Subject: Small line-following carriers for our warehouses

Hello,

We run eleven warehouses and maintain our own equipment. We need a small battery vehicle that follows the black line on our floors and carries one carton or container between stations. We would take 400 a year and aim to pay no more than €7,000 each. Our technicians must be able to replace whatever wears or fails with hand tools.

The load is 35 kg on a 600 × 400 mm footprint, up to 450 mm tall, and it must sit 750 mm above the floor. Our stations lift it off with seven lengthwise tines, 25 mm wide and 40 mm deep, at 54 mm pitch. The lanes take a vehicle 900 mm long and 480 mm wide. Two people lift it onto a bench, so it may weigh 45 kg empty.

The line bends down to a 600 mm radius. Ramps are 8% with a load and 15% empty, and the floor dips by up to 5 mm under a single wheel. We need at least 0.9 m/s on the level and 12 hours on a charge. Supply is 24 V, with a steady draw of no more than 130 W. Our docks have two ramped floor contacts, 16 mm high at 34 mm centres. One person must also be able to swap a flat battery in the aisle.

It must stop by itself for an obstacle ahead. A person on any side must be able to stop it by hand, at least 500 mm up, with a device to ISO 13850. With a full load it must then stand within 0.5 m on the level, even if its processor has hung. The halls are dusty, and the floors stay wet after scrubbing.

We understand you have casting, moulding and electronics suppliers, and your own machining, welding, sheet-metal, printing and coating shops, with forging and extrusion bought in.

Regards,
Fleet Engineering

# The design

**What the load and the ramps ask**

I first allow 35 kg for the vehicle. Adding up the pieces comes nearer 40 kg, so every sum uses 75 kg loaded. The 8% ramp takes 75 × 9.81 × 0.08 = 59 N. The empty vehicle on 15% needs the same 59 N. With about 15 N of rolling drag, two 100 mm wheels need 74 × 0.05 / 2 = 1.9 N m each.

A 60 W, 24 V motor gives 0.19 N m at 3,000 rpm. Through a 15:1 gearbox at 85% that is 2.4 N m rated, and twice that briefly. The wheel turns at 200 rpm, which is 1.05 m/s.

**Steering with the drive wheels**

Two fixed drive wheels amidships with castors would have to swing the whole 75 kg to follow the line. Two 125 mm castors with 40 mm of trail also sweep 410 of the 416 mm between the side walls, just where the battery belongs. A single steered drive wheel needs 3.7 N m from one motor, and a second motor for steering.

I put both gearmotors in a small unit that swivels under the front, with the line camera on it. Different wheel speeds steer it, and two fixed rear wheels follow 500 mm behind. On the tightest bend the pivot settles at asin(500/600) = 56°, and its stops stand at 70°. With two equal gearmotors and no steering gear to buy, this layout serves the price.

At 1 m/s that bend means 1/0.6 = 1.7 m/s² sideways, with the carton's centre almost a metre up. The controller therefore slows to 0.5 m/s from 20° of pivot, which brings it down to 0.4 m/s².

**Four wheels on a dipping floor**

Four wheels on a rigid chassis would leave one drive wheel light over a 5 mm dip. The drive unit therefore rocks ±3° on two pins, which moves each wheel 120 × sin 3° = 6 mm. A free rocker would leave a tall load balanced on three points, so four polyurethane pads spring it.

**Keeping the wheel load out of the gearbox**

The wheel's middle lies 25 mm beyond the gearbox face. A hub on the gearbox shaft would put the vehicle's weight and every knock into the gearbox bearings. Instead, each wheel runs on two 6805 bearings on a fixed steel quill. A keyed flange passes the torque to the hub, through four rubber bushes that forgive small misalignment.

**Leads through the pivot**

The pivot turns only 140° in all, so the leads can twist and no slip ring is needed. Two 3 mm supply wires and one 4 mm eight-core lead run down a hollow spindle, inside an acetal liner with a 13 mm bore.

The spindle turns in two 6005 bearings. At 30 N m the locknut pulls 30 / (0.2 × 0.025) = 6 kN, close to a 6005's static rating of about 6.5 kN. A 4 mm steel spacer between the inner rings carries that force past the balls.

**Stopping without the processor**

Each motor has a spring-applied 0.18 N m brake. Together they give 2 × 0.18 × 15 / 0.05 = 108 N, or 1.44 m/s² loaded. From 1 m/s that is 0.35 m, and about 0.4 m with the brakes' delay. Two emergency stops, one at each end of the tower, lie in series with the main switch in one loop that feeds the brakes and gates the motor drivers, so each works with a hung processor.

Brakes vary. With one 22% strong and the other 22% weak, they twist the pivot by 0.44 × 54 × 0.12 = 2.9 N m. A friction damper just holds that with 218 N of spring force: 218 × 0.35 × 38.5 mm = 2.9 N m. Each millimetre worn off its lining costs 44 N, so the springs are 1 mm longer than that needs and start at 262 N, or 3.5 N m. At 1 mm of wear the pivot housing is changed with its lining. Only 3% is then in hand at the rated friction, so a worn, damp lining is to be tested, and changed sooner if it slips. Steering against the new damper takes 15 N a wheel, which on the loaded ramp makes 1.9 + 0.7 = 2.6 N m for a moment, against a peak of 4.8.

For obstacles the motors brake at 2 m/s², which takes 3.8 N m a wheel against a peak of 4.8. Four distance sensors turn with the drive unit, and a fifth looks out through the nose.

**Twelve hours between the rear wheels**

I estimate a mean draw of 27.5 W. Two 12 V, 18 Ah lead-gel blocks hold 432 Wh, and 80% of that lasts 12.5 hours. A lithium pack would save several kilograms but costs more, and the mass limit doesn't need it.

The blocks lie flat in an aluminium drawer behind a quarter-turn latch, and meet the chassis on sprung bronze leaves. Two wider bronze shoes under the floor take charge from the docks.

**A light tower that lets the tines through**

Eight ribs 20 mm wide at 54 mm pitch leave seven gaps of 34 mm, so a 25 mm tine has 4.5 mm a side. The tray lies at 689 mm. A 60 mm rib and 1 mm of anti-slip tape bring the load to 750 mm.

Two tower sides, 620 × 526 × 2 mm and nearly half slots, weigh 1.9 kg in aluminium and 5.5 kg in steel. The flat of the tray, 416 × 615 × 2.5 mm, weighs 1.7 kg against 5.0 kg. Steel would take the vehicle past 45 kg, so the tower, deck and front cover are aluminium. The chassis stays mild steel, which is cheap and welds easily.

**Making 400 a year**

Press tools for a 620 mm tub don't pay at this volume. Nearly all sheet is laser-cut and folded, mostly with an inside radius of one thickness and gaps where flanges meet. Most round pieces are turned from bar or sawn slugs. Tyres are polyurethane, moulded onto grooved hubs.

Apart from the tyres, the control board's box is the only moulding we design. It must be plastic for the radio and closed against wet dust from the wheels. It has 1° of draft for a plain two-plate mould, and its side holes are drilled afterwards, which saves slides.

**Assembly and repair**

The chassis is welded, coated and given its clinch nuts. The drive unit is built and tested on the bench, raised into the bridge, held by four M6 screws and connected by two plugs. The battery, front cover, deck and tower follow.

A rear wheel drops out after one M6 screw and its axle are drawn from outside. The drive unit is slower: tower, tower floor and deck must come off before its screws can be reached. I accept that for an uncluttered deck under the tower.

**Check against the brief**

- Load of 35 kg, 450 mm tall: strength met, as the tray without its stiffeners sees 343 × 416 / 8 / (615 × 2.5² / 6) = 28 MPa against a yield of about 190; grip met, since braking at 2 m/s² needs friction of 0.2 and the ribs' tape is rated 0.8; tipping is to be tested.
- Load height and tines: met, 750 mm, with 4.5 mm a side and 61 mm of depth.
- Size: met, 814 of 900 mm long over the rear fittings and 428 of 480 mm wide over the axle screws.
- Mass: about 40 kg against 45; to be weighed.
- Bends: met, 56° of 70°.
- Floor dips: met, 6 mm a wheel against 5.
- Speed: met on straights, 0.95 m/s as capped against 0.9, of a possible 1.05. Bends under 1.5 m radius are taken at 0.5 m/s; whether that will do is still to be asked of the buyer.
- 8% ramp, loaded: torque met on a straight ramp, 1.9 of 2.4 N m; grip on a wet floor is to be tested.
- 15% ramp, empty: torque met, 1.9 of 2.4 N m, and sharp ends are cleared on new tyres. The low sensors sit 188 mm ahead of the axle, where the ramp has already risen 28 mm. At 20 mm up they would strike it, so they sit 30 mm up, and the edges of cover and tub above them are raised as much. At the ramp's head the floor between the axles clears it by 22 - 250 × 0.15 / 2 = 3 mm. Tyre wear of 2 mm closes the sensors' gap, so a lower wear limit must be set. Grip on a wet floor is to be tested.
- Supply: met, 24 V.
- Draw: 74 W at the wheels / 0.72 + 8.5 W = 111 W at 1 m/s on 8%; to be tested against 130 W.
- 12 hours: 12.5 by estimate with new blocks, a thin margin; to be tested. Once they lose 5% of their capacity they give 11.9, so a larger pack must be worked out.
- Docks: met on an even floor, the shoes press on contacts 16 mm high at 34 mm centres. The tag reader passes only 4 mm above them.
- Battery swap by one person: to be tested. The blocks alone weigh 10.4 kg.
- Hand stop: height and reach met, 621 mm up against 500, and 210 mm in from either side. The rear button alone would be out of reach from ahead, so a second one sits in the tower's front end, 186 mm behind the nose. The loop's safety level is open, as said below.
- Stop within 0.5 m: 0.4 m by calculation with both brakes at their rating; to be tested, since two weak brakes or a wet floor lengthen it. Two brakes 22% weak need 1.05² / (2 × 1.12) + 0.05 = 0.54 m, so the controller holds 0.95 m/s, for 0.45 m.
- Obstacles: missed for overhangs, and at the foot of a ramp, where the four low sensors are muted and only the nose sensor watches; to be tested elsewhere. A contact strip across the nose must open the stop loop; its travel, and a speed there below the present 0.3 m/s, are to be worked out within the 86 mm of length left, since down 8% with a load two brakes 22% weak need 0.3² / (2 × 0.34) + 0.015 = 0.15 m. Nothing that hangs higher than 135 + 1300 × tan 4° = 226 mm is seen, so a sensor for overhangs must be added.
- Wet and dust: to be tested, once the junction, lamp and flood boards and the rectifier, which lie bare where spray can reach them, have covers.
- Hand tools: met for wheels, boards, motors and battery, swapped whole, though the drive unit takes time. Single bearings and bushes need a press, so hubs, pivot housing and yoke come as spares with these fitted.
- Price: not costed; that is due before release, against €7,000. Folded sheet, lead-gel blocks and steering without a motor of its own serve it.

Two more weak spots are mine. The stop loop has one channel, so I claim no safety level for it. It needs a second, monitored channel, with another core down the spindle, and a level worked out. At full lock brakes at their rating come within an estimated tenth of lifting a wheel, and two that are 22% strong would lift it, as would the motors at 2 m/s². The controller therefore creeps at 0.15 m/s from 60° of pivot, and a loaded stop there is to be tested. Gentler motor braking in bends, and a brake stop from 0.5 m/s just short of 60°, are to be worked out.

The contact strip, the overhang sensor, the larger pack, the covers and the second channel aren't in the model that follows yet, and all hold up its release.

design.py (build123d, millimetres) builds the pieces and their assembly, and ends with product, the parts list, where each made piece names the folder of its shop programs. Its other words: bodies: what moves as one, the first standing still; joins: how the copies of a body hold; joints: a tree, each at 0 in the pose drawn; after: joints that move first; holds_by: the pair that keeps a setting, or hand, or load; stops: copies that meet at the end of a range; couples: gears, screws, belts and cables; rolls: how it runs on the floor; springs: their two ends; cables: drawn only; order: each copy with the way it comes from, and how far; show: about six seconds of the product at work; comes_out: pulls right out; along: threaded on before the wire is fixed; bends: pressed aside as the other moves; carries: the load of its use; yearly: how many are made in a year; spec: the ratings, loads, sizes and flows of such a product; drives: what moves each axis; tools: tool points with their payload; unit: two parts of one bought reducer or screw; tolerances: datums, sizes and fits that matter, by piece. Part 1 of 4:

FILE: design.py
"""Line-guided tote carrier with the high load tower. The nose points to -y; +x is its left side."""

from math import acos, cos, dist, radians, sin, tan

from build123d import *


CUT = Mode.SUBTRACT
SIDES = (1, -1)  # left, right
UP, DOWN, FRONT, REAR = (0, 0, 1), (0, 0, -1), (0, -1, 0), (0, 1, 0)

# Sheet: every bend has an inside radius of one thickness, unless its part sets another
THIN, SHEET, PLATE, HEAVY = 1.5, 2, 3, 4
BEND = 2 * SHEET  # outside radius in 2 mm sheet
RELIEF = BEND + 1  # how far an edge stands back from a flange beside it
CLEAR = {3: 3.4, 4: 4.5, 5: 5.5, 6: 6.6}  # ISO 273 clearance holes
COARSE = {4: 4.8, 5: 5.8, 6: 7}  # ISO 273 coarse series, where bends or welds lie between the holes
CLINCH = {3: (4.2, 6.3, 1.5), 4: (5.4, 7.9, 2), 5: (6.4, 8.7, 2), 6: (8.7, 11, 4)}  # hole, body, height
PITCH = {3: 0.5, 4: 0.7, 5: 0.8, 6: 1}
RIVET_D, RIVET_HOLE, STANDOFF_L = 4, 4.2, 8
POWER_WIRE, PHASE_WIRE, SIGNAL_LEAD, PIVOT_LEAD, LAMP_WIRE = 3, 2, 2.5, 4, 1.4  # 1.5 mm2, 0.75 mm2, multicore, eight cores rated for torsion, 0.25 mm2

# Base
HALF_W, HALF_L = 210, 405
INNER_W = HALF_W - SHEET
FLOOR_Z, SILL_Z, DECK_Z = 22, 40, 160
DECK_TOP = DECK_Z + THIN
SEAM_Y = -215  # where the front cover meets the tub
SKIRT_FRONT, SKIRT_REAR, SKIRT_SLANT = -150, 266, 16
FRONT_LIFT = 10  # the edges over the swivelling sensors stand higher, as these must clear the foot of a 15% ramp
EDGE_Z = SILL_Z + FRONT_LIFT
LEDGE = 24  # width of the flanges under the lids
LEDGE_X = HALF_W - LEDGE
LID_INSET, LID_SEAM_Y, SCREW_INSET = 2, -222, 13
LID_T, LID_HOLE = 3, 6.5  # the nose lid is plastic for the radio, and has room to expand
DECK_SCREWS = [(s * (HALF_W - SCREW_INSET), y) for s in SIDES for y in (-160, 95, 350)]
EAR_W, EAR_H, EAR_Z = 20, 54, 83  # ears bring the cover's screws in line with the bulkhead's windows, for a straight driver
COVER_SCREWS = [(s * LEDGE_X, EAR_Z + e * (EAR_H - EAR_W) / 2) for s in SIDES for e in (-1, 1)]
FLOOR_OPENING = [(192, SKIRT_FRONT), (192, -110), (90, -12)]  # round the drive unit
BULKHEAD_Y = 2
WALL_Y = HALF_L - SHEET  # outer face of the rear wall
WALL_IN = WALL_Y - SHEET

# Front cover
NOSE_X, SHOULDER_Y = 122, -296
NOSE = [(-HALF_W, SEAM_Y), (-HALF_W, SHOULDER_Y), (-NOSE_X, -HALF_L), (NOSE_X, -HALF_L), (HALF_W, SHOULDER_Y), (HALF_W, SEAM_Y)]
LAMP_Z, LAMP_PITCH, LAMP_D = 75, 28, 6
LAMP_X = [(k - 1.5) * LAMP_PITCH for k in range(4)]
EYE_Z, EYE_W, EYE_H = 135, 30, 12  # flush window of the front distance sensor
BUSH_L = 15  # weld bushes behind the cover
LIP_SCREWS = [(k * 20, -232) for k in (-1, 0, 1)]

# Tower
TOWER_Y, TOWER_L = (SEAM_Y + HALF_L) / 2, HALF_L - SEAM_Y
LOAD_Z, RIB_W, RIB_H, RIB_PITCH, RIB_COUNT, RIB_L = 750, 20, 60, 54, 8, 610
STRIP_W, STRIP_T = 19, 1  # anti-slip tape on each rib
TRAY_Z = LOAD_Z - STRIP_T - RIB_H
RIB_X = [(k - (RIB_COUNT - 1) / 2) * RIB_PITCH for k in range(RIB_COUNT)]
STIFFENER_L, STIFFENER_W, STIFFENER_H, STIFFENER_PITCH = 240, 60, 25, 164
STIFFENER_Y = [(k - 1.5) * STIFFENER_PITCH for k in range(4)]
INNER_RIBS = [x for x in RIB_X if abs(x) < STIFFENER_L / 2]
OUTER_RIBS = [x for x in RIB_X if x not in INNER_RIBS]
FOOT_D, FOOT_H, FOOT_X, FOOT_Y = 20, 20, 153, 295
PAN_Z = DECK_TOP + FOOT_H
FEET = [(s * FOOT_X, TOWER_Y + e * FOOT_Y) for e in (-1, 1) for s in SIDES]
SIDE_Z = DECK_TOP + 1  # lower edge of the side panels
POST, TRAY_SKIRT, TRAY_LIP, PAN_LIP = 26, 32, 26, 20
LIP_Y = TOWER_L / 2 - SHEET - 0.5  # the end lips of tray and floor stay clear of the end panels
TRAY_T = 2.5  # the tray carries the load between the sides
TOWER_SCREW_Y, TOWER_SCREW_Z = 178, (172, 674)
ROW_Y = [(k - 1.5) * 175 for k in range(4)]  # each side has a row of four small heads along the floor, and one along the tray
POST_RIVET_Y, POST_RIVET_Z = TOWER_L / 2 - 15, (255, 440, 625)
WINDOW_W, WINDOW_H, WINDOW_MID, WINDOW_Z = 298, 80, 433, (87, 188)
SLOT_H, SLOT_PITCH, SLOT_ROWS, SLOT_MID, SLOT_REACH, SLOT_WEB = 12, 16.5, 28, 428, 282, 10
BRACE_IN, BRACE_OUT, BRACE_SLOPE, BRACE_WAIST = 42, 94, 0.9, 33
VENT_W = 150

BUTTON_Z, BUTTON_D, BUTTON_H, BUTTON_TRAVEL = WINDOW_MID + WINDOW_Z[1], 40, 40, 4
BUTTON_MOUNT, BUTTON_HOLE = 22, 22.3  # IEC 60947-5-1 panel mount
BUTTON_STEM, BUTTON_NECK, BUTTON_DEPTH, BUTTON_THREAD, BACKING_D, BACKING_T = 16, 24, 40, 14, 60, 1
HANGER_W, HANGER_R, HANGER_Z = 72, 4, TRAY_Z - TRAY_T - THIN  # each button's bracket hangs in the stiffener at its end, on the two middle rivets
HANGER_Y = STIFFENER_W / 2 - THIN - 0.3  # the bracket's face, from the middle of that stiffener
HANGER_RIVETS = [(s * RIB_PITCH / 2, 0) for s in SIDES]
TOWER_LEAD, TOWER_LEAD_X, TOWER_PLUG_Y = 4, 172, 315  # two cores of 0.25 mm2 in a sheath, down the left rear post to a plug on the tower's floor
TRAY_CLIP_X, POST_CLIP_Z = 102, (600, 425, 250)
STOP_LINK_X, STOP_LINK_Y, STOP_LINK_IN = -150, 123, -5  # the lead between the two buttons: its lane past the stiffeners, its clips, and its place in the rear switch's cap
LOOP_AT, LOOP_GROMMET = (TOWER_LEAD_X, 272), (12, 5)  # the stop loop's way through deck and tower floor; hole, which passes the plug, and bore

# Rear wheels
AXLE_Y, REAR_D, REAR_W, TREAD = 335, 125, 28, 7
AXLE_Z = REAR_D / 2
AXLE_D, AXLE_L, AXLE_GAP, AXLE_HEAD, AXLE_SPIGOT = 12, 38, 6, 16, 12
AXLE_END = AXLE_L / 2 + SHEET + 0.5  # the axle is clamped to the wheel plate alone, and floats in the side wall
RIM_GROOVE_W, RIM_GROOVE_H = 6, 1.5  # keys each tread to its knurled hub
REAR_X = INNER_W - AXLE_L / 2
REAR_RECESS = (46, 98, 10)  # inner and outer diameter, depth
WHEEL_PLATE_Y = 265
BEARINGS = {"6201": (12, 32, 10, 18.4), "6805": (25, 37, 7, 28.8), "6005": (25, 47, 12, 32)}  # bore, outside, width, inner ring
SEAT = {name: sizes[1] - 0.02 for name, sizes in BEARINGS.items()}  # N7 housings
REAR_BEARING_FACE = AXLE_GAP / 2 + BEARINGS["6201"][2]

# Battery drawer
BLOCK_L, BLOCK_W, BLOCK_H, POLE_INSET, POLE_H = 181, 167, 77, 15, 2  # 12 V 18 Ah block, lying on its side
CASE_X, CASE_Z, CASE_H, CASE_FRONT, CASE_LIP = 96, 54, 81, 16, 30
BLOCK_X, BLOCK_Z = -CASE_X + THIN + BLOCK_W, CASE_Z + THIN  # the face with the poles; the underside
BLOCK_Y = [CASE_FRONT + THIN + (k + 0.5) * BLOCK_L for k in range(2)]
POLE_Z = 69
POLES = [y + e * (BLOCK_L / 2 - POLE_INSET) for y in BLOCK_Y for e in (-1, 1)]
FACE_X, FACE_DEPTH, GRIP_W, GRIP_H, GRIP_R, GRIP_Z = 100, 22, 94, 30, 14, 100
BAR_W, BAR_L, BAR_Z, FOAM_T = 18, 200, 106, 6  # square bar in the wire channel; the blocks squeeze its foam to 4
END_BAR_W, END_BAR_L, END_BAR_T, END_BAR_X = 20, 60, 19, 60  # two bars behind the face hold the blocks against the front wall; their foam is squeezed to 4.5
CASE_TOP, CASE_KEY = CASE_Z + CASE_H, 10  # one bevelled corner lets the pack in one way up only
TONGUE_Z, TONGUE_H, TONGUE_EAR = 103, 14, 4  # the front wall locks into slots in both sides
GUARD_T, GUARD_SEAT, GUARD_FLOOR, GUARD_TAPER, WELL_X, WELL_W = 9, 4.5, 1.5, 35, 52, 19
GUARD_SCREWS = [(x, z) for x in (-83, 42) for z in (68, 121)]
PACK_PLUG_Y, PACK_PLUG_Z, LINK_Z = 390, 99, 91
PACK_FUSE_TAB, PACK_FUSE_L, PACK_FUSE_W = 7, 26, 11
CASE_SCREWS = [(s * 75, 391) for s in SIDES]
BAY_X, RAIL_LIP, TAPE_T = CASE_X + 1.5, 14, 1
RAIL_L, RAIL_Y = WALL_IN - BULKHEAD_Y - SHEET, (WALL_IN + BULKHEAD_Y + SHEET) / 2
MOUTH_PLAY, SILL_PLAY, MOUTH_NOTCH = 1, 0.5, (11, 3)  # the mouth is narrower than the rails, so that the pack meets none of their ends
LATCH_X, LATCH_Z, LATCH_D, LATCH_L, CAM_L, CAM_W, CAM_T, CAM_SQUARE = -118, 94, 16, 13, 32, 16, 4, 7
CAM_Y = WALL_Y - LATCH_L - CAM_T  # the cam's front face, which holds the pack in
KEEPER_W, KEEPER_PLAY, KEEPER_RAMP, KEEPER_Z = 7, 0.2, 2, (84, 124)  # the cam wedges the pack home along the ramp
SLEEVE_D, ROD_D, SLEEVE_L, SLEEVE_Z = 20, 16, 80, 66  # for the two prongs of the service rod
SLEEVE_X = BAY_X + THIN + SLEEVE_D / 2

# Contacts, switch and fuses
LEAF_T, LEAF_W, LEAF_H, LEAF_R, LEAF_ANGLE, LEAF_FOOT, LEAF_PITCH = 0.8, 14, 10, 3, 16, 9, 26
LEAF_FREE = 5.5  # degrees that the root is bent further than it sits: 3.1 mm and 15 N at the crest
LEAF_RISE = LEAF_H - LEAF_T + LEAF_R * (1 / cos(radians(LEAF_ANGLE)) - 1)
LEAF_CREST = LEAF_FOOT + LEAF_RISE / tan(radians(LEAF_ANGLE))
HOLDER_L, HOLDER_W, HOLDER_T, HOLDER_MID, GROOVE_W, GROOVE_H = 70, 76, 8, 19, 14.4, 1
TERMINAL_D = 8  # brass sleeves take the terminals' clamp force and current through the plastic
HOLDER_SCREWS = [(HOLDER_MID, s * 31) for s in SIDES]
LEAF_SCREWS = [(0, s * LEAF_PITCH / 2) for s in SIDES]
CONTACT_X, CONTACT_Z = 83, 103
HOOD_L, HOOD_W, HOOD_H, HOOD_EAR, HOOD_NOTCH = 40, 42, 11, 4, (4, 5)  # the cover over the battery's terminals
SHOE_Y, SHOE_W, SHOE_PITCH, SHOE_ANGLE, DOCK_H = 150, 30, 34, 7, 16  # the shoes are drawn as they sit on the dock's ramped contacts
SHOE_FREE = 6  # 7 mm and 10 N at the crest when docked; pushed flat into its groove, a shoe has 430 MPa
SHOE_RISE = FLOOR_Z + SHEET + GROOVE_H - DOCK_H - LEAF_T + 0.15  # rounding the crest takes 0.15 off
SHOE_CREST = LEAF_FOOT + SHOE_RISE / tan(radians(SHOE_ANGLE))
HOOK_Z, HOOK_L = -11.5, 7  # off the dock, the hook at a shoe's tail lies on the block, and keeps the crest 13.5 mm above the floor
SHOE_BLOCK_L, SHOE_BLOCK_W, SHOE_BLOCK_MID, HOOK_SLOT, HOOK_SLOT_X = 126, 96, 47, (20, 72), 88.5
SHOE_BLOCK_SCREWS = [(50, s * 41) for s in SIDES]
SHOE_SCREWS = [(0, s * SHOE_PITCH / 2) for s in SIDES]
RECTIFIER_AT, RECTIFIER_W, RECTIFIER_H, RECTIFIER_TAB = (140, 246), 28.5, 11, 9
STUD_Z = [CONTACT_Z + s * LEAF_PITCH / 2 for s in SIDES]  # plus, minus
STUD_D, STUD_HEAD, STUD_FLATS, STUD_L, STUD_PLAIN, COLLAR_D, COLLAR_T, COLLAR_HOLE = 16, 3.5, 13, 18, 2.5, 18, 1.5, 9.2
LUG_T, LUG_L, LUG_D, ANGLED_LUG_R, ANGLED_LUG_L, NUT_H = 0.8, 17, 4.5, 9.5, 12, 4.7
SWITCH_AT, SWITCH_W, SWITCH_H, SWITCH_POLE, SWITCH_TAB = (146, 106), 22, 30, 5, 7
FUSE_AT, FUSE_D, FUSE_L = [(152, 140), (124, 140)], 12, 44
GROMMET_HOLE, GROMMET_BORE = 14, 10
HARNESS_X, HARNESS_Z, CLIP_Y = 196, 138, (120, 240)
CLIP_REACH = INNER_W - HARNESS_X
BULKHEAD_GROMMET = (HARNESS_X, HARNESS_Z)
PLUG_W, XT30_T, XT30_L, M8_L, PLUG_CLIP_T = 10.2, 5.2, 22, 56, 2  # inline plugs, mated, and the clip that takes either

# Pivot
PIVOT_Y, PIVOT_RANGE, ROCKER_RANGE = -165, 70, 3
BRIDGE_Z, BRIDGE_W, BRIDGE_LIP, BRIDGE_END = 122, 90, 32, 150
BRIDGE_GROMMET_X, BRIDGE_GROMMET_Z = {1: 88, -1: -155}, 141  # in the rear and the front wall
BRIDGE_IN, SIGNAL_PLUG_AT = BRIDGE_W / 2 - PLATE, (-112, -15)
JUNCTION_L, JUNCTION_W, JUNCTION_AT, JUNCTION_HOLES = 96, 22, (-135, 28), [(s * 43, 0) for s in SIDES]
HOUSING_Z, HOUSING_D, SPIGOT_D, FLANGE_D, FLANGE_T, PIVOT_SHOULDER = 102, 58, 56, 96, 10, 4
HOUSING_H = 2 * BEARINGS["6005"][2] + PIVOT_SHOULDER
ABUTMENT_D, PIVOT_SPACER_BORE = 31, 25.1  # the locknut clamps both inner rings and the spacer between them against the spindle's shoulder
STACK_BAND = 0.03  # plus or minus, on the spacer's length and on each face of the housing's lip
CENTRING_D, CENTRING_BACK = 41.4, 1  # the spacer's collar has 0.3 of play a side in the housing's lip, and stands back from both outer rings
HOUSING_SCREWS = [(a * 40 * cos(radians(30)), b * 40 * sin(radians(30))) for a in SIDES for b in SIDES]
SPINDLE_BORE, SPINDLE_PILOT, SPINDLE_FLANGE, SPINDLE_FLANGE_T, SPINDLE_THREAD, LOCKNUT_H = 16, 24, 50, 6, 8, 9
SPINDLE_TOP = HOUSING_Z + HOUSING_H + LOCKNUT_H
LINER_BORE, LINER_FLANGE, MAGNET_D, MAGNET_T = 13, 26, 36, 3
PICKUP_W, PICKUP_H, PICKUP_R, PICKUP_Z, PICKUP_SCREWS = 24, 12, 20.5, 141, [(s * 8, 0) for s in SIDES]  # the pivot's angle sensor
SPINDLE_SCREWS = [(19 * cos(radians(a)), 19 * sin(radians(a))) for a in range(45, 360, 90)]
FRAME_X, FRAME_Y, FRAME_TOP, CHEEK_Z, FRAME_WALL_Z = 98, 39, 85, 22, 28
YOKE_W, YOKE_Y, ROCKER_Z, ROCKER_GAP = 60, 45, 42, 1.5
YOKE_Z = FRAME_TOP + ROCKER_GAP
ARM_Z, SPINDLE_Z = YOKE_Z + HEAVY, YOKE_Z + HEAVY + PLATE
ARM_L, ARM_W, ARM_TOP = 62, 34, 116
WING_X, WING_Y, PAD_L, PAD_W, PAD_T = 50, 34, 16, 10, 6  # four pads under the stop arm's wings spring and damp the rocker: 11 N m a degree at first, 46 N m at its stop
PADS = [(a * 41, b * 27.5) for a in SIDES for b in SIDES]
BUFFER_D, BUFFER_H, STOP_D, STOP_FOOT_D, STOP_FOOT, STOP_TAP = 26, 16, 12, 16, 2, 12  # the sleeve stands 5 mm proud of the post's foot
BUFFER = Vector((ARM_W + BUFFER_D) / 2, ARM_L - PLATE / 2).rotate(Axis.Z, -PIVOT_RANGE)
BUFFERS = [(s * BUFFER.X, BUFFER.Y) for s in SIDES]
PIN_D, PIN_PILOT, PIN_L, PIN_HEAD_D, PIN_HEAD, BUSH_D, BUSH_FLANGE_D, BUSH_FLANGE = 14, 9, 6.5, 20, 2, 18, 22, 1.5
SHIM_T = 0.3  # picked to suit the bent frame and yoke, for 0.2 of end play a side
DUCT_Z, DUCT_D, DUCT_HOLE, DUCT_GRIP, SPOUT_D, SPOUT_BORE = 64, 20, 16, 8, 14, 12  # cable way: height, holes in yoke and frame, and the frame's grommet

# Steering damper: two springs of 131 N press a disc on the swivel against a lining on the housing, which gives 3.5 N m new, and 2.9 N m after 1 mm of wear
DAMPER_D, DAMPER_BORE, LINING_T = 94, 60, 2
DAMPER_Z = BRIDGE_Z - FLANGE_T - LINING_T - PLATE
DAMPER_PINS = [(s * (DAMPER_D + DAMPER_BORE) / 4, 0) for s in SIDES]
DAMPER_SPIGOT, DAMPER_SEAT, DAMPER_STEM, DAMPER_PIN_L = 6, 1, 8, 19
SPRING_D, SPRING_WIRE, SPRING_COILS, SPRING_FREE = 13, 1.8, 3.5, 18.5
SPRING_L = DAMPER_Z - DAMPER_SEAT - SPINDLE_Z

# Drive wheels (lengths run outward from the middle of the unit)
DRIVE_D, DRIVE_W, TRACK = 100, 30, 240
DRIVE_Z = DRIVE_D / 2
GEAR_FACE = FRAME_X - PLATE
GEAR_D, GEAR_L, GEAR_PILOT, GEAR_PILOT_L, SHAFT_D, SHAFT_L, RATIO = 52, 38, 32, 5, 12, 28, 15
MOTOR_D, MOTOR_L, BRAKE_D, BRAKE_L, ENCODER_D, ENCODER_L, LEAD_ANGLE = 56, 30, 44, 13, 36, 7, 20
MOTOR_X = GEAR_FACE - GEAR_L - MOTOR_L
BRAKE_X, ENCODER_X = MOTOR_X - BRAKE_L, MOTOR_X - BRAKE_L - ENCODER_L
LEAD_X, LEAD_Z = MOTOR_X + MOTOR_L / 2, DRIVE_Z + (FRAME_Y - PLATE / 2) * tan(radians(LEAD_ANGLE))
GEAR_SCREWS = [(21 * cos(radians(a)), 21 * sin(radians(a))) for a in range(45, 360, 90)]
HUB_X, HUB_RECESS, HUB_RECESS_D, HUB_TAP, HUB_DRILL = (TRACK - DRIVE_W) / 2, 4, 52, 10, 13
HUB_SCREWS = [(24 * cos(radians(a)), 24 * sin(radians(a))) for a in range(45, 360, 90)]
HUB_HOLE_D, HUB_HOLES = 10, [(35 * cos(radians(a)), 35 * sin(radians(a))) for a in range(0, 360, 60)]
WHEEL_BEARING_X = [HUB_X + HUB_RECESS, HUB_X + HUB_RECESS + 2 * BEARINGS["6805"][2]]
CLIP_X = WHEEL_BEARING_X[1] + BEARINGS["6805"][2]
QUILL_FLANGE, QUILL_FLANGE_T, QUILL_BORE, QUILL_END = 54, 6, 20, CLIP_X + 3
COUPLING_HOLE, COUPLING_BORE, COUPLING_LIP = 10, 6, 1.5  # four rubber bushes pass the torque to the hub; 0.125 mm between the axes puts 65 N on the shaft
HUB_FACE = HUB_X + DRIVE_W
CAP_X, CAP_D, CAP_T, CAP_SLEEVE, CAP_L = HUB_FACE + COUPLING_LIP, 63, 4, 19, 33.5
COUPLING_L = CAP_T + 2 * COUPLING_LIP
KEY_W, KEY_L, KEYWAY_TO = 4, 16, 7.8  # DIN 6885 for a 12 mm shaft
KEY_X = GEAR_FACE + SHAFT_L - 2 - KEY_L / 2
CAP_BORE = SHAFT_D + 0.02  # the shaft alone centres the flange

# Sensor carrier and boards (y is measured from the pivot)
CARRIER_Z, CARRIER_X, CARRIER_R, CARRIER_TAB_Z, CARRIER_NOTCH = 54, 90, 172, 30, (34, -66)
CARRIER_SCREWS = [(s * x, 38) for s in SIDES for x in (48, 76)]
BOARD_L, BOARD_W, BOARD_T, BOARD_Y = 156, 74, 1.6, -99
MOUNT_H, MOUNT_TAP, SPACER_H, SPACER_STUD = 8, 4, 40, 6
BOX_L, BOX_W, BOX_Y, BOX_R, BOX_WALL, BOX_FLOOR, BOX_DRAFT = 178, 91, -94, 6, 2, 1.5, 1
BOX_POSTS = [(a * 82.5, b * 37) for a in SIDES for b in SIDES]
BOX_Z = CARRIER_Z + BOX_FLOOR
BOX_LID_Z, BOX_LID_T, BOX_LID_OVER = BOX_Z + SPACER_H, 3, 2
GASKET_W, GASKET_T, GASKET_SQUEEZE = 4.5, 2, 0.6
BOX_H = BOX_LID_Z - GASKET_T + GASKET_SQUEEZE - CARRIER_Z
BOARD_HOLES = [(a * 72, b * 31) for a in SIDES for b in SIDES]
BOARD_Z = BOX_Z + MOUNT_H
BOARD_TOP = BOARD_Z + BOARD_T
CAMERA_Y, CAMERA_W, LENS_D, CAMERA_SCREWS = -153, 24, 14, [(s * 9, 9) for s in SIDES]
FLOOD_L, FLOOD_W, FLOOD_DROP, FLOOD_HOLES, FLOOD_LEAD = 104, 24, STANDOFF_L, [(s * 44, 4) for s in SIDES], (20, 6)
FLOOD_GROMMET = (9, 6)  # hole, bore
SENSOR_R, SENSOR_ANGLES, SENSOR_REACH, SENSOR_Z = 161, (24, 8, -8, -24), 12, 36.5  # they show under the cover, and look out beneath it
SENSOR_TILT = 3  # upward: the lower edge of the 8 degree fan meets the floor 2 m ahead, and 1 m ahead with a degree of error
SENSOR_W, SENSOR_H, SENSOR_DEPTH, SENSOR_EARS, SENSOR_EAR_T = 29.5, 13, 13.5, [(s * 18.5, 0) for s in SIDES], 1.5
READER_Y, READER_L, READER_W, READER_H, READER_Z = -98, 50, 36, 10, 30
READER_SCREWS, READER_POSTS = [(s * 17, 0) for s in SIDES], [(s * 31, 0) for s in SIDES]
LAMP_BOARD_L, LAMP_BOARD_W, LAMP_HOLES, LAMP_PLUG_AT = 104, 28, [(s * LAMP_PITCH, 0) for s in SIDES], (0, 9)

# Sockets on the control board: piece, ways, place on the board, turn
SUPPLY_PITCH, POWER_PITCH, POWER_H, SIGNAL_PITCH, SIGNAL_H = 5, 3, 17, 2, 9  # XT30, Micro-Fit 3.0 and JST PH, with the plug in
REAR_ROW, FRONT_ROW = 24, -31
SOCKETS = {
    "supply": ("Supply plug", 2, (3, REAR_ROW), 0),
    "left motor": ("Motor plug", 3, (LEAD_X, REAR_ROW), 0),
    "right motor": ("Motor plug", 3, (-LEAD_X, REAR_ROW), 0),
    "cover": ("Eight-way plug", 8, (-21, REAR_ROW), 0),
    "left encoder": ("Eight-way plug", 8, (63, 3), 90),
    "right encoder": ("Eight-way plug", 8, (-63, 3), 90),
    "reader": ("Four-way plug", 4, (20, REAR_ROW), 0),
    "camera": ("Four-way plug", 4, (9, FRONT_ROW), 0),
    "left brake": ("Two-way plug", 2, (56, REAR_ROW), 0),
    "right brake": ("Two-way plug", 2, (-56, REAR_ROW), 0),
    "flood": ("Two-way plug", 2, (FLOOD_LEAD[0], FRONT_ROW), 0),
    **{f"sensor {k + 1}": ("Three-way plug", 3, (x, FRONT_ROW), 0) for k, x in enumerate((56, 34, -34, -56))},
}

# Sockets on the junction board in the bridge, where the eight cores from the drive unit part. The stop loop's has four ways, so that no other plug fits it
COVER_CORES = ["VAUX", "LAMP_L", "LAMP_R", "LOOP", "5V_OUT", "GND", "RANGE5", "PIVOT"]
JUNCTION_SOCKETS = {
    "drive unit": ("Eight-way plug", 8, (-26, 0), 180),
    "right lamp": ("Two-way plug", 2, (-11, 0), 180),
    "front sensor": ("Three-way plug", 3, (-1, 0), 180),
    "left lamp": ("Two-way plug", 2, (9, 0), 180),
    "pivot sensor": ("Three-way plug", 3, (19, 0), 180),
    "stop loop": ("Four-way plug", 4, (31, 0), 180),
}

# Seals in the walls of the board's box: hole, leads (offset, diameter), and places (rear 1 or front -1, x, z)
SEAL_Z, PHASE_Z, FLOOD_SEAL_Z, ENCODER_SEAL_X, ENCODER_SEAL_GAP, FLOOD_SEAL_GAP = 86.5, 65.5, 79.5, 59.5, 1.6, 1
SEAL_WAIST, SEAL_BEAD = 1.1, 1.16  # times the hole, which squeezes the seal's slit shut and onto its leads
SEALS = {
    "Lead seal": (11, [(0, SIGNAL_LEAD)], [(-1, SOCKETS[name][2][0], SEAL_Z) for name in SOCKETS if name.startswith(("camera", "sensor"))]),
    "Flood seal": (8, [(s * FLOOD_SEAL_GAP, LAMP_WIRE) for s in SIDES], [(-1, FLOOD_LEAD[0], FLOOD_SEAL_Z)]),
    "Encoder seal": (11, [(ENCODER_SEAL_GAP, SIGNAL_LEAD), (-ENCODER_SEAL_GAP, PHASE_WIRE)], [(1, s * ENCODER_SEAL_X, SEAL_Z) for s in SIDES]),
    "Motor seal": (14, [(k * POWER_PITCH, PHASE_WIRE) for k in (-1, 0, 1)], [(1, s * LEAD_X, PHASE_Z) for s in SIDES]),
}
BOX_HOLES = [(hole, *at) for hole, _, places in SEALS.values() for at in places] + [(SPOUT_D, 1, 0, DUCT_Z)]
FLOOR_SEAL_AT, FLOOR_SEAL_HOLE = (SOCKETS["reader"][2][0], -58.5), 11


# ---------------------------------------------------------------- planes, sections and places

def at_x(x):
    return Plane.YZ.offset(x)


def at_y(y):
    """The plane across the vehicle at y; it looks to the front."""
    return Plane.XZ.offset(-y)


def at_z(z):
    return Plane.XY.offset(z)


def place(point, way=UP, across=None):
    """A piece's origin at point, its z along way and its x along across."""
    return Plane(point, x_dir=across, z_dir=way).location


def beside(points, gap):
    """The polyline that runs gap to the left of points."""
    ways = [(Vector(b) - Vector(a)).normalized() for a, b in zip(points, points[1:])]
    lefts = [Vector(-w.Y, w.X) for w in ways]
    pairs = zip(lefts[:1] + lefts, lefts + lefts[-1:])
    return [Vector(p) + (a + b) * (gap / (1 + a.dot(b))) for p, (a, b) in zip(points, pairs)]


def rounded_corner(a, b, c, r):
    """Start, middle and end of the arc of radius r that rounds the corner at b."""
    into, out = (b - a).normalized(), (c - b).normalized()
    half = acos(into.dot(out)) / 2
    return b - into * r * tan(half), b + (out - into).normalized() * r * (1 / cos(half) - 1), b + out * r * tan(half)


def folded(plane, points, t, r=None):
    """Section of folded sheet: one face runs through points, and the metal lies to its left."""
    r, near, far = r or t, [Vector(p) for p in points], beside(points, t)
    with BuildSketch(plane) as section:
        with BuildLine():
            for side in (near, far[::-1]):
                here = side[0]
                for a, b, c in zip(side, side[1:], side[2:]):
                    outside = (b - a).cross(c - b).Z > 0
                    bend = ThreePointArc(*rounded_corner(a, b, c, r + t * outside))
                    Line(here, bend @ 0)
                    here = bend @ 1
                Line(here, side[-1])
            Line(near[0], far[0])
            Line(near[-1], far[-1])
        make_face()
    return section.sketch


def channel(plane, half, base, tip, t):
    """U section, 2 x half wide outside, from its back at base to its edges at tip."""
    points = [(-half, tip), (-half, base), (half, base), (half, tip)]
    return folded(plane, points if tip > base else points[::-1], t)


def circles(plane, points, d):
    with BuildSketch(plane) as sketch:
        with Locations(*points):
            Circle(d / 2)
    return sketch.sketch


def windows(plane, points, w, h, r=0):
    with BuildSketch(plane) as sketch:
        with Locations(*points):
            RectangleRounded(w, h, r) if r else Rectangle(w, h)
    return sketch.sketch


def outline(plane, points):
    with BuildSketch(plane) as sketch:
        with BuildLine():
            Polyline(*points, close=True)
        make_face()
    return sketch.sketch


def stepped(outside, inside=()):
    """Half section of a turned piece from steps (diameter, from z, to z), each list in rising order."""
    corners = lambda steps: [(d / 2, z) for d, z0, z1 in steps for z in (z0, z1)]
    return outline(Plane.XZ, corners(outside) + corners(inside or [(0, outside[0][1], outside[-1][2])])[::-1])


def rims(builder, *circles_at):
    """The round edges about the z axis at the given (diameter, z)."""
    edges = builder.edges().filter_by(GeomType.CIRCLE)
    return [e for e in edges for d, z in circles_at if abs(2 * e.radius - d) < 1e-3 and dist(tuple(e.arc_center), (0, 0, z)) < 1e-3]


def shifted(points, x=0, y=0):
    return [(a + x, b + y) for a, b in points]


# The five faces of the front cover: x along the face, y up, z outward; the origin in the middle, on the floor
FACETS = [Plane((Vector(a) + Vector(b)) / 2, x_dir=Vector(b) - Vector(a), z_dir=(Vector(b) - Vector(a)).cross(Vector(UP))) for a, b in zip(NOSE, NOSE[1:])]
FACET_L = [dist(a, b) for a, b in zip(NOSE, NOSE[1:])]
CORNERS = [FACETS[3], FACETS[1]]
LID_SCREWS = [tuple(f.from_local_coords((0, 0, -SCREW_INSET)))[:2] for f in FACETS]
BATTERY_CONTACTS = Plane((CONTACT_X - LEAF_CREST, BULKHEAD_Y, CONTACT_Z), x_dir=(1, 0, 0), z_dir=REAR)
CHARGE_CONTACTS = Plane((0, SHOE_Y, FLOOR_Z + SHEET), x_dir=REAR, z_dir=DOWN)


def cover_ears():
    return windows(at_y(SEAM_Y), [(s * LEDGE_X, EAR_Z) for s in SIDES], EAR_W, EAR_H, 3)


def pack_section(side=0, below=0):
    """The battery pack seen from its end, with play at the sides and top, and below."""
    x, low, high = CASE_X + side, CASE_Z - below, CASE_TOP + side
    return [(-x, low), (x, low), (x, high - CASE_KEY), (x - CASE_KEY, high), (-x, high)]


def contact_opening(plane, middle, length, width, screws):
    """The window for two contact leaves, and the holes for their block's nuts."""
    with BuildSketch(plane) as sketch:
        with Locations((middle, 0)):
            RectangleRounded(length, width + 6, 3)
        with Locations(*screws):
            Circle(CLINCH[4][0] / 2)
    return sketch.sketch


def box_wall(wall, z):
    """The y of the outer face of the box's rear (1) or front (-1) wall at the height z."""
    return BOX_Y + wall * (BOX_W / 2 + (z - CARRIER_Z) * tan(radians(BOX_DRAFT)))


# ---------------------------------------------------------------- chassis

def make_tub():
    front = SEAM_Y + RELIEF
    with BuildPart() as tub:
        section = [(-LEDGE_X, DECK_Z), (-HALF_W, DECK_Z), (-HALF_W, FLOOR_Z), (HALF_W, FLOOR_Z), (HALF_W, DECK_Z), (LEDGE_X, DECK_Z)]
        extrude(folded(at_y(front), section, SHEET), HALF_L - front, dir=REAR)
        for y, way, end, lift in ((SKIRT_FRONT, -1, front, FRONT_LIFT), (SKIRT_REAR, 1, HALF_L, 0)):  # the skirt rises at both ends
            rise = [(y, 0), (y, FLOOR_Z + RELIEF + lift), (y + way * SKIRT_SLANT, SILL_Z + lift), (end, SILL_Z + lift), (end, 0)]
            extrude(outline(Plane.YZ, rise), HALF_W, both=True, mode=CUT)
        for s in SIDES:  # flanges for the front cover
            flange = [(s * LEDGE_X, SEAM_Y), (s * HALF_W, SEAM_Y), (s * HALF_W, SEAM_Y + LEDGE)]
            extrude(folded(at_z(EDGE_Z), flange[::s], SHEET), DECK_Z - RELIEF - EDGE_Z, dir=UP)
        extrude(cover_ears(), -SHEET)
        extrude(outline(at_z(FLOOR_Z), FLOOR_OPENING + [(-x, y) for x, y in FLOOR_OPENING[::-1]]), SHEET, dir=UP, mode=CUT)
        extrude(windows(at_z(FLOOR_Z), [(s * 122, 125) for s in SIDES], 140, 202, 15), SHEET, mode=CUT)  # lightening
        extrude(windows(at_z(FLOOR_Z), [(0, 70)], 70, 92, 15), SHEET, mode=CUT)
        extrude(circles(at_z(FLOOR_Z), [RECTIFIER_AT], CLINCH[5][0]), SHEET, mode=CUT)
        extrude(contact_opening(CHARGE_CONTACTS, SHOE_BLOCK_MID - 3, SHOE_BLOCK_L - 14, SHOE_PITCH + SHOE_W, SHOE_BLOCK_SCREWS), SHEET, dir=DOWN, mode=CUT)
        extrude(circles(at_z(DECK_Z), DECK_SCREWS, CLINCH[5][0]), -SHEET, mode=CUT)
        extrude(circles(at_y(SEAM_Y), COVER_SCREWS, COARSE[5]), -SHEET, mode=CUT)
        extrude(circles(Plane.YZ, [(AXLE_Y, AXLE_Z)], AXLE_HEAD + 0.3), HALF_W, both=True, mode=CUT)
    return tub.part


def make_rear_wall():
    with BuildPart() as wall:
        extrude(folded(Plane.YZ, [(0, SILL_Z), (0, DECK_Z), (-LEDGE - 6, DECK_Z)], SHEET), LEDGE_X - 2, both=True)
        extrude(windows(Plane.XZ, [(0, (SILL_Z + DECK_Z - RELIEF) / 2)], 2 * INNER_W, DECK_Z - RELIEF - SILL_Z), SHEET)
        extrude(outline(Plane.XZ, pack_section(MOUTH_PLAY, SILL_PLAY)), SHEET, dir=FRONT, mode=CUT)
        extrude(windows(Plane.XZ, [(x, z) for x, _ in CASE_SCREWS for z in (CASE_Z, CASE_TOP)], MOUTH_NOTCH[0], 2 * MOUTH_NOTCH[1] + 1), SHEET, mode=CUT)  # for the heads of the pack's screws
        extrude(circles(Plane.XZ, [(s * SLEEVE_X, SLEEVE_Z) for s in SIDES], ROD_D), SHEET, mode=CUT)
        extrude(windows(Plane.XZ, [SWITCH_AT], SWITCH_W + 0.2, SWITCH_H + 0.2), SHEET, mode=CUT)
        extrude(circles(Plane.XZ, [(LATCH_X, LATCH_Z)], LATCH_D + 0.3), SHEET, mode=CUT)
        extrude(circles(Plane.XZ, FUSE_AT, FUSE_D + 0.4), SHEET, mode=CUT)
        extrude(circles(at_z(DECK_Z), shifted(FEET[2:], y=-WALL_Y), CLINCH[6][0]), -SHEET, mode=CUT)
    return wall.part


def make_bulkhead():
    low, high = FLOOR_Z + SHEET, DECK_Z - RELIEF
    with BuildPart() as wall:
        with BuildSketch(Plane.XZ) as plate:
            with Locations((0, (low + high) / 2)):
                Rectangle(2 * INNER_W, high - low)
            chamfer(plate.vertices().group_by(Axis.Y)[0], BEND)
        extrude(amount=-SHEET)
        extrude(folded(Plane.YZ, [(LEDGE, DECK_Z), (0, DECK_Z), (0, low)], SHEET), LEDGE_X - 2, both=True)
        extrude(contact_opening(BATTERY_CONTACTS.offset(-BULKHEAD_Y), HOLDER_MID + 1, HOLDER_L - 6, LEAF_PITCH + LEAF_W, HOLDER_SCREWS), SHEET, dir=REAR, mode=CUT)
        extrude(circles(Plane.XZ, [BULKHEAD_GROMMET], GROMMET_HOLE), -SHEET, mode=CUT)
        extrude(windows(Plane.XZ, [(-156, 90), (-32, 90)], 88, 90, 10), -SHEET, mode=CUT)  # lightening, and the way to the cover's screws
        extrude(windows(Plane.XZ, [(156, 82)], 88, 74, 10), -SHEET, mode=CUT)
    return wall.part


def make_pivot_bridge():
    half = BRIDGE_W / 2
    with BuildPart() as bridge:
        section = [(PLATE - half - BRIDGE_LIP - PLATE, DECK_Z - PLATE), (-half, DECK_Z - PLATE), (-half, BRIDGE_Z), (half, BRIDGE_Z), (half, DECK_Z)]
        extrude(folded(Plane.YZ, section, PLATE), INNER_W, both=True)
        ends = [(s * (INNER_W + LEDGE_X - 3) / 2, DECK_Z) for s in SIDES]  # clear of the tub's flanges
        extrude(windows(Plane.XZ, ends, INNER_W - LEDGE_X + 3, 2 * (DECK_Z - BRIDGE_END)), BRIDGE_W, both=True, mode=CUT)
        extrude(circles(at_z(BRIDGE_Z), [(0, 0)], SPIGOT_D + 0.3), PLATE, mode=CUT)
        extrude(circles(at_z(BRIDGE_Z), HOUSING_SCREWS, CLEAR[6]), PLATE, mode=CUT)
        extrude(circles(at_z(BRIDGE_Z), BUFFERS, CLEAR[6]), PLATE, mode=CUT)
        extrude(circles(at_z(DECK_Z), shifted(LIP_SCREWS, y=-PIVOT_Y), CLINCH[5][0]), -PLATE, mode=CUT)
        extrude(windows(at_z(BRIDGE_Z), [(148, 0)], 90, 50, 15), PLATE, mode=CUT)  # lightening
        extrude(circles(at_z(BRIDGE_Z), shifted(JUNCTION_HOLES, *JUNCTION_AT), CLINCH[3][0]), PLATE, mode=CUT)
        for s in SIDES:
            extrude(circles(at_y(s * half), [(BRIDGE_GROMMET_X[s], BRIDGE_GROMMET_Z)], GROMMET_HOLE), s * PLATE, mode=CUT)
        extrude(circles(at_y(-half), shifted(PICKUP_SCREWS, y=PICKUP_Z), CLEAR[3]), -PLATE, mode=CUT)
    return bridge.part


def make_bay_rail():
    back, low, high = THIN, CASE_Z - TAPE_T - THIN, CASE_TOP + MOUTH_PLAY + 0.5 + THIN
    keeper = CAM_Y + CAM_T / 2 - RAIL_Y
    with BuildPart() as rail:
        extrude(folded(Plane.XZ, [(back - RAIL_LIP, low), (back, low), (back, high), (back - RAIL_LIP, high)], THIN), RAIL_L / 2, both=True)
        extrude(windows(Plane.YZ, [(s * keeper, sum(KEEPER_Z) / 2) for s in SIDES], KEEPER_W, KEEPER_Z[1] - KEEPER_Z[0], 1), THIN, mode=CUT)
        extrude(windows(Plane.YZ, [(k * 112, 102) for k in (-1, 0, 1)], 92, 44, 8), THIN, mode=CUT)  # lightening
    return rail.part


def make_wheel_plate():
    with BuildPart() as plate:
        section = [(-PLATE, WALL_IN - AXLE_Y), (-PLATE, WHEEL_PLATE_Y - AXLE_Y), (AXLE_L, WHEEL_PLATE_Y - AXLE_Y)]
        extrude(folded(Plane.XY, section, PLATE), AXLE_Z - SILL_Z, both=True)
        extrude(circles(Plane.YZ, [(0, 0)], CLINCH[6][0]), -PLATE, mode=CUT)
    return plate.part


def make_rod_sleeve():
    with BuildPart() as sleeve:
        revolve(stepped([(SLEEVE_D, 0, SLEEVE_L)], [(ROD_D, 0, SLEEVE_L)]), Axis.Z)
    return sleeve.part


def make_deck():
    with BuildPart() as deck:
        extrude(windows(Plane.XY, [(0, (LID_SEAM_Y + WALL_Y) / 2)], 2 * (HALF_W - LID_INSET), WALL_Y - LID_SEAM_Y, 2), THIN)
        extrude(circles(Plane.XY, DECK_SCREWS, COARSE[5]), THIN, mode=CUT)
        extrude(circles(Plane.XY, FEET[:2], CLINCH[6][0]), THIN, mode=CUT)
        extrude(circles(Plane.XY, FEET[2:], COARSE[6]), THIN, mode=CUT)
        extrude(circles(Plane.XY, [LOOP_AT], LOOP_GROMMET[0]), THIN, mode=CUT)
    return deck.part


def make_nose_lid():
    edge = beside(NOSE, LID_INSET)
    rear = LID_SEAM_Y - 0.5
    with BuildPart() as lid:
        with BuildSketch() as plan:
            Polygon((edge[0].X, rear), *edge[1:-1], (edge[-1].X, rear), align=None)
            fillet(plan.vertices(), 2)
        extrude(amount=LID_T)
        extrude(circles(Plane.XY, LID_SCREWS + LIP_SCREWS, LID_HOLE), LID_T, mode=CUT)
    return lid.part


def make_front_cover():
    with BuildPart() as cover:
        extrude(folded(at_z(EDGE_Z), [(-LEDGE_X, SEAM_Y), *NOSE, (LEDGE_X, SEAM_Y)], SHEET), DECK_Z - RELIEF - EDGE_Z, dir=UP)
        extrude(cover_ears(), SHEET)
        for k, (face, length) in enumerate(zip(FACETS, FACET_L)):  # a mitred flange on each face carries the lid
            x0, x1 = -length / 2 + (RELIEF if k == 0 else 3), length / 2 - (RELIEF if k == 4 else 3)
            across = Plane(face.from_local_coords((x0, 0, 0)), x_dir=-face.z_dir, z_dir=face.x_dir)
            extrude(folded(across, [(LEDGE, DECK_Z), (0, DECK_Z), (0, SILL_Z + 60)], SHEET), x1 - x0, dir=face.x_dir)
            top = Plane(face.origin + Vector(0, 0, DECK_Z), x_dir=face.x_dir, z_dir=UP)
            for x, way in ((x0, 1), (x1, -1)):
                extrude(outline(top, [(x, RELIEF), (x + way * (LEDGE - RELIEF) * 0.6, LEDGE), (x, LEDGE)]), SHEET, dir=DOWN, mode=CUT)
        extrude(circles(at_z(DECK_Z), LID_SCREWS, CLINCH[5][0]), -SHEET, mode=CUT)
        extrude(circles(at_y(SEAM_Y), COVER_SCREWS, CLINCH[5][0]), SHEET, mode=CUT)
        for face in CORNERS:
            extrude(circles(face, [(x, LAMP_Z) for x in LAMP_X], LAMP_D + 0.2), -SHEET, mode=CUT)
        extrude(windows(FACETS[2], [(0, EYE_Z)], EYE_W, EYE_H, 2), -SHEET, mode=CUT)
    return cover.part


def make_sensor_window():
    with BuildPart() as window:
        extrude(windows(Plane.XY, [(0, 0)], EYE_W - 0.3, EYE_H - 0.3, 2), SHEET)
    return window.part

# ---------------------------------------------------------------- tower

def make_tower_side():
    """Lies in x (along the vehicle) and y (up); z is its thickness."""
    high = SLOT_ROWS * SLOT_PITCH / 2
    tip = (round((SLOT_REACH - BRACE_OUT) / BRACE_SLOPE / SLOT_PITCH) - 1) * SLOT_PITCH
    inner, outer = (lambda z: BRACE_IN + BRACE_SLOPE * z), (lambda z: BRACE_OUT + BRACE_SLOPE * z)
    with BuildSketch() as fields:
        Polygon((SLOT_WEB / 2, BRACE_WAIST), (inner(BRACE_WAIST), BRACE_WAIST), (inner(high), high), (SLOT_WEB / 2, high), align=None)
        Polygon((outer(0), 0), (SLOT_REACH, 0), (SLOT_REACH, tip), (outer(tip), tip), align=None)
        add(windows(Plane.XY, [(0, (k + 0.5) * SLOT_PITCH) for k in range(SLOT_ROWS // 2)], TOWER_L, SLOT_H), mode=Mode.INTERSECT)
        mirror(about=Plane.YZ)
        mirror(about=Plane.XZ)
    with BuildPart() as side:
        with BuildSketch():
            with Locations((0, (SIDE_Z + TRAY_Z) / 2)):
                RectangleRounded(TOWER_L, TRAY_Z - SIDE_Z, 2)
            with Locations((0, SLOT_MID)):
                add(fields.sketch, mode=CUT)
                with GridLocations(0, SLOT_PITCH, 1, 3):
                    Rectangle(VENT_W, SLOT_H, mode=CUT)
            with Locations(*[(e * TOWER_SCREW_Y, z) for e in SIDES for z in TOWER_SCREW_Z]):
                Circle(COARSE[5] / 2, mode=CUT)
            with Locations(*[(y, TOWER_SCREW_Z[0]) for y in ROW_Y]):
                Circle(COARSE[4] / 2, mode=CUT)
            with Locations(*[(e * POST_RIVET_Y, z) for e in SIDES for z in POST_RIVET_Z], *[(y, TOWER_SCREW_Z[1]) for y in ROW_Y]):
                Circle(RIVET_HOLE / 2, mode=CUT)
        extrude(amount=SHEET)
    return side.part


def make_tower_end():
    with BuildPart() as end:
        extrude(channel(at_z(PAN_Z), INNER_W, 0, POST, SHEET), TRAY_Z - PAN_Z, dir=UP)
        extrude(windows(Plane.XZ, [(0, WINDOW_MID + e * z) for e in SIDES for z in WINDOW_Z], WINDOW_W, WINDOW_H, 3), -SHEET, mode=CUT)
        extrude(windows(Plane.XZ, [(0, WINDOW_MID + k * (SLOT_PITCH + 2)) for k in (-1, 0, 1)], VENT_W, SLOT_H + 2, 2), -SHEET, mode=CUT)
        extrude(circles(Plane.YZ, [(TOWER_L / 2 - POST_RIVET_Y, z) for z in POST_RIVET_Z], RIVET_HOLE), INNER_W, both=True, mode=CUT)
    return end.part


def make_tower_floor():
    with BuildPart() as pan:
        extrude(channel(Plane.XZ, INNER_W, THIN, -FOOT_H, THIN), TOWER_L / 2 - POST - 2, both=True)  # these flanges stand on the deck
        extrude(channel(Plane.YZ, LIP_Y, 0, PAN_LIP, THIN), INNER_W - RELIEF, both=True)
        extrude(circles(Plane.XY, shifted(FEET, y=-TOWER_Y), COARSE[6]), THIN, mode=CUT)
        extrude(circles(Plane.XY, shifted([LOOP_AT], y=-TOWER_Y), LOOP_GROMMET[0]), THIN, mode=CUT)
        extrude(circles(Plane.YZ, [(e * TOWER_SCREW_Y, TOWER_SCREW_Z[0] - PAN_Z) for e in SIDES], CLINCH[5][0]), INNER_W, both=True, mode=CUT)
        extrude(circles(Plane.YZ, [(y, TOWER_SCREW_Z[0] - PAN_Z) for y in ROW_Y], CLINCH[4][0]), INNER_W, both=True, mode=CUT)
    return pan.part


def make_top_tray():
    with BuildPart() as tray:
        extrude(channel(Plane.XZ, INNER_W, 0, -TRAY_SKIRT, TRAY_T), TOWER_L / 2 - POST - 2, both=True)
        extrude(channel(Plane.YZ, LIP_Y, 0, -TRAY_LIP, TRAY_T), INNER_W - 2 * TRAY_T - 0.5, both=True)
        extrude(circles(Plane.XY, [(x, y) for x in RIB_X for y in STIFFENER_Y], RIVET_HOLE), -TRAY_T, mode=CUT)
        extrude(circles(Plane.YZ, [(e * TOWER_SCREW_Y, TOWER_SCREW_Z[1] - TRAY_Z) for e in SIDES], CLINCH[5][0]), INNER_W, both=True, mode=CUT)
        extrude(circles(Plane.YZ, [(y, TOWER_SCREW_Z[1] - TRAY_Z) for y in ROW_Y], RIVET_HOLE), INNER_W, both=True, mode=CUT)
    return tray.part


def make_tray_stiffener():
    with BuildPart() as stiffener:
        extrude(channel(Plane.YZ, STIFFENER_W / 2, 0, -STIFFENER_H, THIN), STIFFENER_L / 2, both=True)
        extrude(circles(Plane.XY, [(x, 0) for x in INNER_RIBS], RIVET_HOLE), -THIN, mode=CUT)
    return stiffener.part


def make_button_bracket():
    """Carries an emergency stop; z = 0 lies under the stiffener, between its two rivets."""
    middle, radius = BUTTON_Z - HANGER_Z, BACKING_D / 2 + 1
    section = [(HANGER_Y, middle - radius), (HANGER_Y, 0), (THIN - HANGER_Y, 0)]
    with BuildPart() as bracket:
        extrude(folded(Plane.YZ, section, PLATE, HANGER_R), HANGER_W / 2, both=True)
        fillet(bracket.edges().filter_by(Axis.Y).group_by(Axis.Z)[0], radius)
        extrude(circles(at_y(HANGER_Y), [(0, middle)], BUTTON_HOLE), PLATE, mode=CUT)
        extrude(circles(Plane.XY, HANGER_RIVETS, RIVET_HOLE), -PLATE, mode=CUT)
    return bracket.part


def make_comb_rib():
    with BuildPart() as rib:
        with BuildSketch(Plane.XZ):
            with Locations((0, RIB_H / 2)):
                Rectangle(RIB_W, RIB_H)
                Rectangle(RIB_W - 2 * THIN, RIB_H - 2 * THIN, mode=CUT)
        extrude(amount=RIB_L / 2, both=True)
        extrude(circles(Plane.XY, [(0, y) for y in STIFFENER_Y], RIVET_HOLE), THIN, mode=CUT)
    return rib.part


def make_grip_strip():
    with BuildPart() as strip:
        extrude(windows(Plane.XY, [(0, 0)], STRIP_W, RIB_L - 4), STRIP_T)
    return strip.part


def make_tower_foot():
    with BuildPart() as foot:
        revolve(stepped([(FOOT_D, 0, FOOT_H)], [(CLEAR[6], 0, FOOT_H)]), Axis.Z)
        chamfer(rims(foot, (FOOT_D, 0), (FOOT_D, FOOT_H)), 0.5)
    return foot.part


# ---------------------------------------------------------------- wheels

def rim_groove(d):
    """Half section of the groove in the hub of a wheel of diameter d, which the tread fills."""
    rim, half = d - 2 * TREAD, RIM_GROOVE_W / 2
    return stepped([(rim, -half, half)], [(rim - 2 * RIM_GROOVE_H, -half, half)])


def tyre(d, width):
    """A crowned polyurethane tread about z."""
    r, half = d / 2, width / 2
    with BuildPart() as tread:
        with BuildSketch(Plane.XZ) as section:
            with BuildLine():
                Polyline((r - 0.8, half), (r - TREAD, half), (r - TREAD, -half), (r - 0.8, -half))
                ThreePointArc((r - 0.8, -half), (r, 0), (r - 0.8, half))
            make_face()
            fillet(section.vertices().group_by(Axis.X)[-1], 2.5)
        revolve(axis=Axis.Z)
        revolve(rim_groove(d), Axis.Z)
    return tread.part


def make_rear_tyre():
    return tyre(REAR_D, REAR_W)


def make_drive_tyre():
    return tyre(DRIVE_D, DRIVE_W)


def make_rear_hub():
    half, seat, gap = REAR_W / 2, SEAT["6201"], AXLE_GAP / 2
    boss, rim, depth = REAR_RECESS
    with BuildPart() as hub:
        revolve(stepped([(REAR_D - 2 * TREAD, -half, half)], [(seat, -half, -gap), (seat - 4, -gap, gap), (seat, gap, half)]), Axis.Z)
        chamfer(rims(hub, (seat, -half), (seat, half)), 0.5)
        revolve(rim_groove(REAR_D), Axis.Z, mode=CUT)
        for z in (-half, half - depth):
            revolve(stepped([(rim, z, z + depth)], [(boss, z, z + depth)]), Axis.Z, mode=CUT)
    return hub.part


def make_rear_axle():
    """Goes in through the side wall and the outer bearing; z = 0 lies on that bearing."""
    shank, head = AXLE_D - 0.01, AXLE_END - REAR_BEARING_FACE
    with BuildPart() as axle:
        revolve(stepped([(shank, -AXLE_SPIGOT, 0), (AXLE_HEAD, 0, head)], [(CLEAR[6], -AXLE_SPIGOT, head)]), Axis.Z)
        chamfer(rims(axle, (shank, -AXLE_SPIGOT), (AXLE_HEAD, head)), 0.5)
    return axle.part


def make_axle_collar():
    """Is pressed into the inner bearing and centres the spacer; z = 0 lies on that bearing."""
    spigot, head = AXLE_D + 0.01, AXLE_L / 2 - REAR_BEARING_FACE
    with BuildPart() as collar:
        revolve(stepped([(spigot, -AXLE_SPIGOT, 0), (AXLE_HEAD, 0, head)], [(CLEAR[6], -AXLE_SPIGOT, head)]), Axis.Z)
        chamfer(rims(collar, (spigot, -AXLE_SPIGOT), (AXLE_HEAD, head)), 0.5)
    return collar.part


def make_axle_spacer():
    with BuildPart() as spacer:
        revolve(stepped([(17, 0, AXLE_GAP)], [(AXLE_D + 0.2, 0, AXLE_GAP)]), Axis.Z)
        chamfer(rims(spacer, (17, 0), (17, AXLE_GAP)), 0.3)
    return spacer.part


def make_drive_hub():
    half, seat, width = DRIVE_W / 2, SEAT["6805"], BEARINGS["6805"][2]
    z0, z1, z2 = HUB_RECESS - half, HUB_RECESS - half + width, HUB_RECESS - half + 2 * width
    core = 4 - PITCH[4]
    with BuildPart() as hub:
        revolve(stepped([(DRIVE_D - 2 * TREAD, -half, half)], [(HUB_RECESS_D, -half, z0), (seat, z0, z1), (seat - 3, z1, z2), (seat, z2, half)]), Axis.Z)
        chamfer(rims(hub, (seat, z0), (seat, half), (HUB_RECESS_D, -half)), 0.5)
        revolve(rim_groove(DRIVE_D), Axis.Z, mode=CUT)
        extrude(circles(Plane.XY, HUB_HOLES, HUB_HOLE_D), half, both=True, mode=CUT)
        extrude(circles(at_z(half), HUB_SCREWS, 4), -HUB_TAP, mode=CUT)  # M4
        extrude(circles(at_z(half), HUB_SCREWS, core), -HUB_DRILL, mode=CUT)
        with Locations(*[(x, y, half - HUB_DRILL - 0.5) for x, y in HUB_SCREWS]):
            Cone(0, core / 2, 1, mode=CUT)
    return hub.part


def make_quill():
    """The wheel's fixed hollow axle; z = 0 lies on the frame's cheek."""
    seat, shoulder, groove, end = BEARINGS["6805"][0] - 0.01, WHEEL_BEARING_X[0] - FRAME_X, CLIP_X - FRAME_X, QUILL_END - FRAME_X
    recess = GEAR_PILOT_L - PLATE + 0.3
    with BuildPart() as quill:
        outside = [(QUILL_FLANGE, 0, QUILL_FLANGE_T), (28.5, QUILL_FLANGE_T, shoulder), (seat, shoulder, groove), (23.9, groove, groove + 1.3), (seat, groove + 1.3, end)]  # groove: DIN 471, 25 mm
        revolve(stepped(outside, [(GEAR_PILOT + 0.03, 0, recess), (QUILL_BORE, recess, end)]), Axis.Z)
        chamfer(rims(quill, (seat, end), (QUILL_FLANGE, 0), (QUILL_FLANGE, QUILL_FLANGE_T), (GEAR_PILOT + 0.03, 0), (QUILL_BORE, end)), 0.5)
        extrude(circles(Plane.XY, GEAR_SCREWS, CLEAR[4]), QUILL_FLANGE_T, mode=CUT)
    return quill.part


def make_drive_flange():
    """Sits on the gearbox's shaft, and touches the hub only through its rubber bushes; z = 0 is its inner face."""
    with BuildPart() as flange:
        revolve(stepped([(CAP_SLEEVE, -CAP_L, 0), (CAP_D, 0, CAP_T)], [(CAP_BORE, -CAP_L, CAP_T)]), Axis.Z)
        chamfer(rims(flange, (CAP_SLEEVE, -CAP_L), (CAP_D, 0), (CAP_D, CAP_T), (CAP_BORE, -CAP_L)), 0.5)
        extrude(windows(at_z(-CAP_L), [(KEYWAY_TO / 2, 0)], KEYWAY_TO, KEY_W), CAP_L + CAP_T, mode=CUT)
        extrude(circles(Plane.XY, HUB_SCREWS, COUPLING_HOLE), CAP_T, mode=CUT)
    return flange.part


# ---------------------------------------------------------------- drive unit; origins on the floor under the pivot

def make_drive_frame():
    relief = 2 * PLATE + 1
    with BuildPart() as frame:
        extrude(channel(Plane.XZ, FRAME_X, FRAME_TOP, CHEEK_Z, PLATE), FRAME_Y - relief, both=True)
        extrude(channel(Plane.YZ, FRAME_Y, FRAME_TOP, FRAME_WALL_Z, PLATE), FRAME_X - relief, both=True)
        extrude(windows(at_z(FRAME_TOP), [(0, 0)], 136, 44, 8), -PLATE, mode=CUT)
        with BuildSketch(Plane.YZ):  # the gearbox's shaft comes up the slot, then its pilot enters the bore
            with Locations((0, DRIVE_Z)):
                Circle(GEAR_PILOT / 2 + 0.15)
                Rectangle(SHAFT_D + 2, DRIVE_Z, align=(Align.CENTER, Align.MAX))
                with Locations(*GEAR_SCREWS):
                    Circle(CLEAR[4] / 2)
        extrude(amount=FRAME_X, both=True, mode=CUT)
        extrude(circles(Plane.XZ, [(0, ROCKER_Z)], PIN_PILOT), FRAME_Y, both=True, mode=CUT)
        extrude(circles(Plane.XZ, [(0, DUCT_Z)], DUCT_HOLE), FRAME_Y, mode=CUT)
        extrude(circles(Plane.XZ, CARRIER_SCREWS, CLINCH[5][0]), FRAME_Y, mode=CUT)
        extrude(circles(Plane.XZ, [(s * LEAD_X, LEAD_Z) for s in SIDES], GROMMET_HOLE), FRAME_Y, mode=CUT)
    return frame.part


def make_yoke():
    tip = ROCKER_Z - 16
    with BuildPart() as yoke:
        extrude(channel(Plane.YZ, YOKE_Y, ARM_Z, tip, HEAVY), YOKE_W / 2, both=True)
        fillet(yoke.edges().filter_by(Axis.Y).group_by(Axis.Z)[0], 16)
        extrude(circles(at_z(YOKE_Z), [(0, 0)], SPINDLE_PILOT + 0.3), HEAVY, mode=CUT)
        extrude(circles(at_z(YOKE_Z), SPINDLE_SCREWS, CLEAR[5]), HEAVY, mode=CUT)
        extrude(circles(Plane.XZ, [(0, ROCKER_Z)], BUSH_D), YOKE_Y, both=True, mode=CUT)
        extrude(circles(Plane.XZ, [(0, DUCT_Z)], DUCT_D), YOKE_Y, mode=CUT)
    return yoke.part
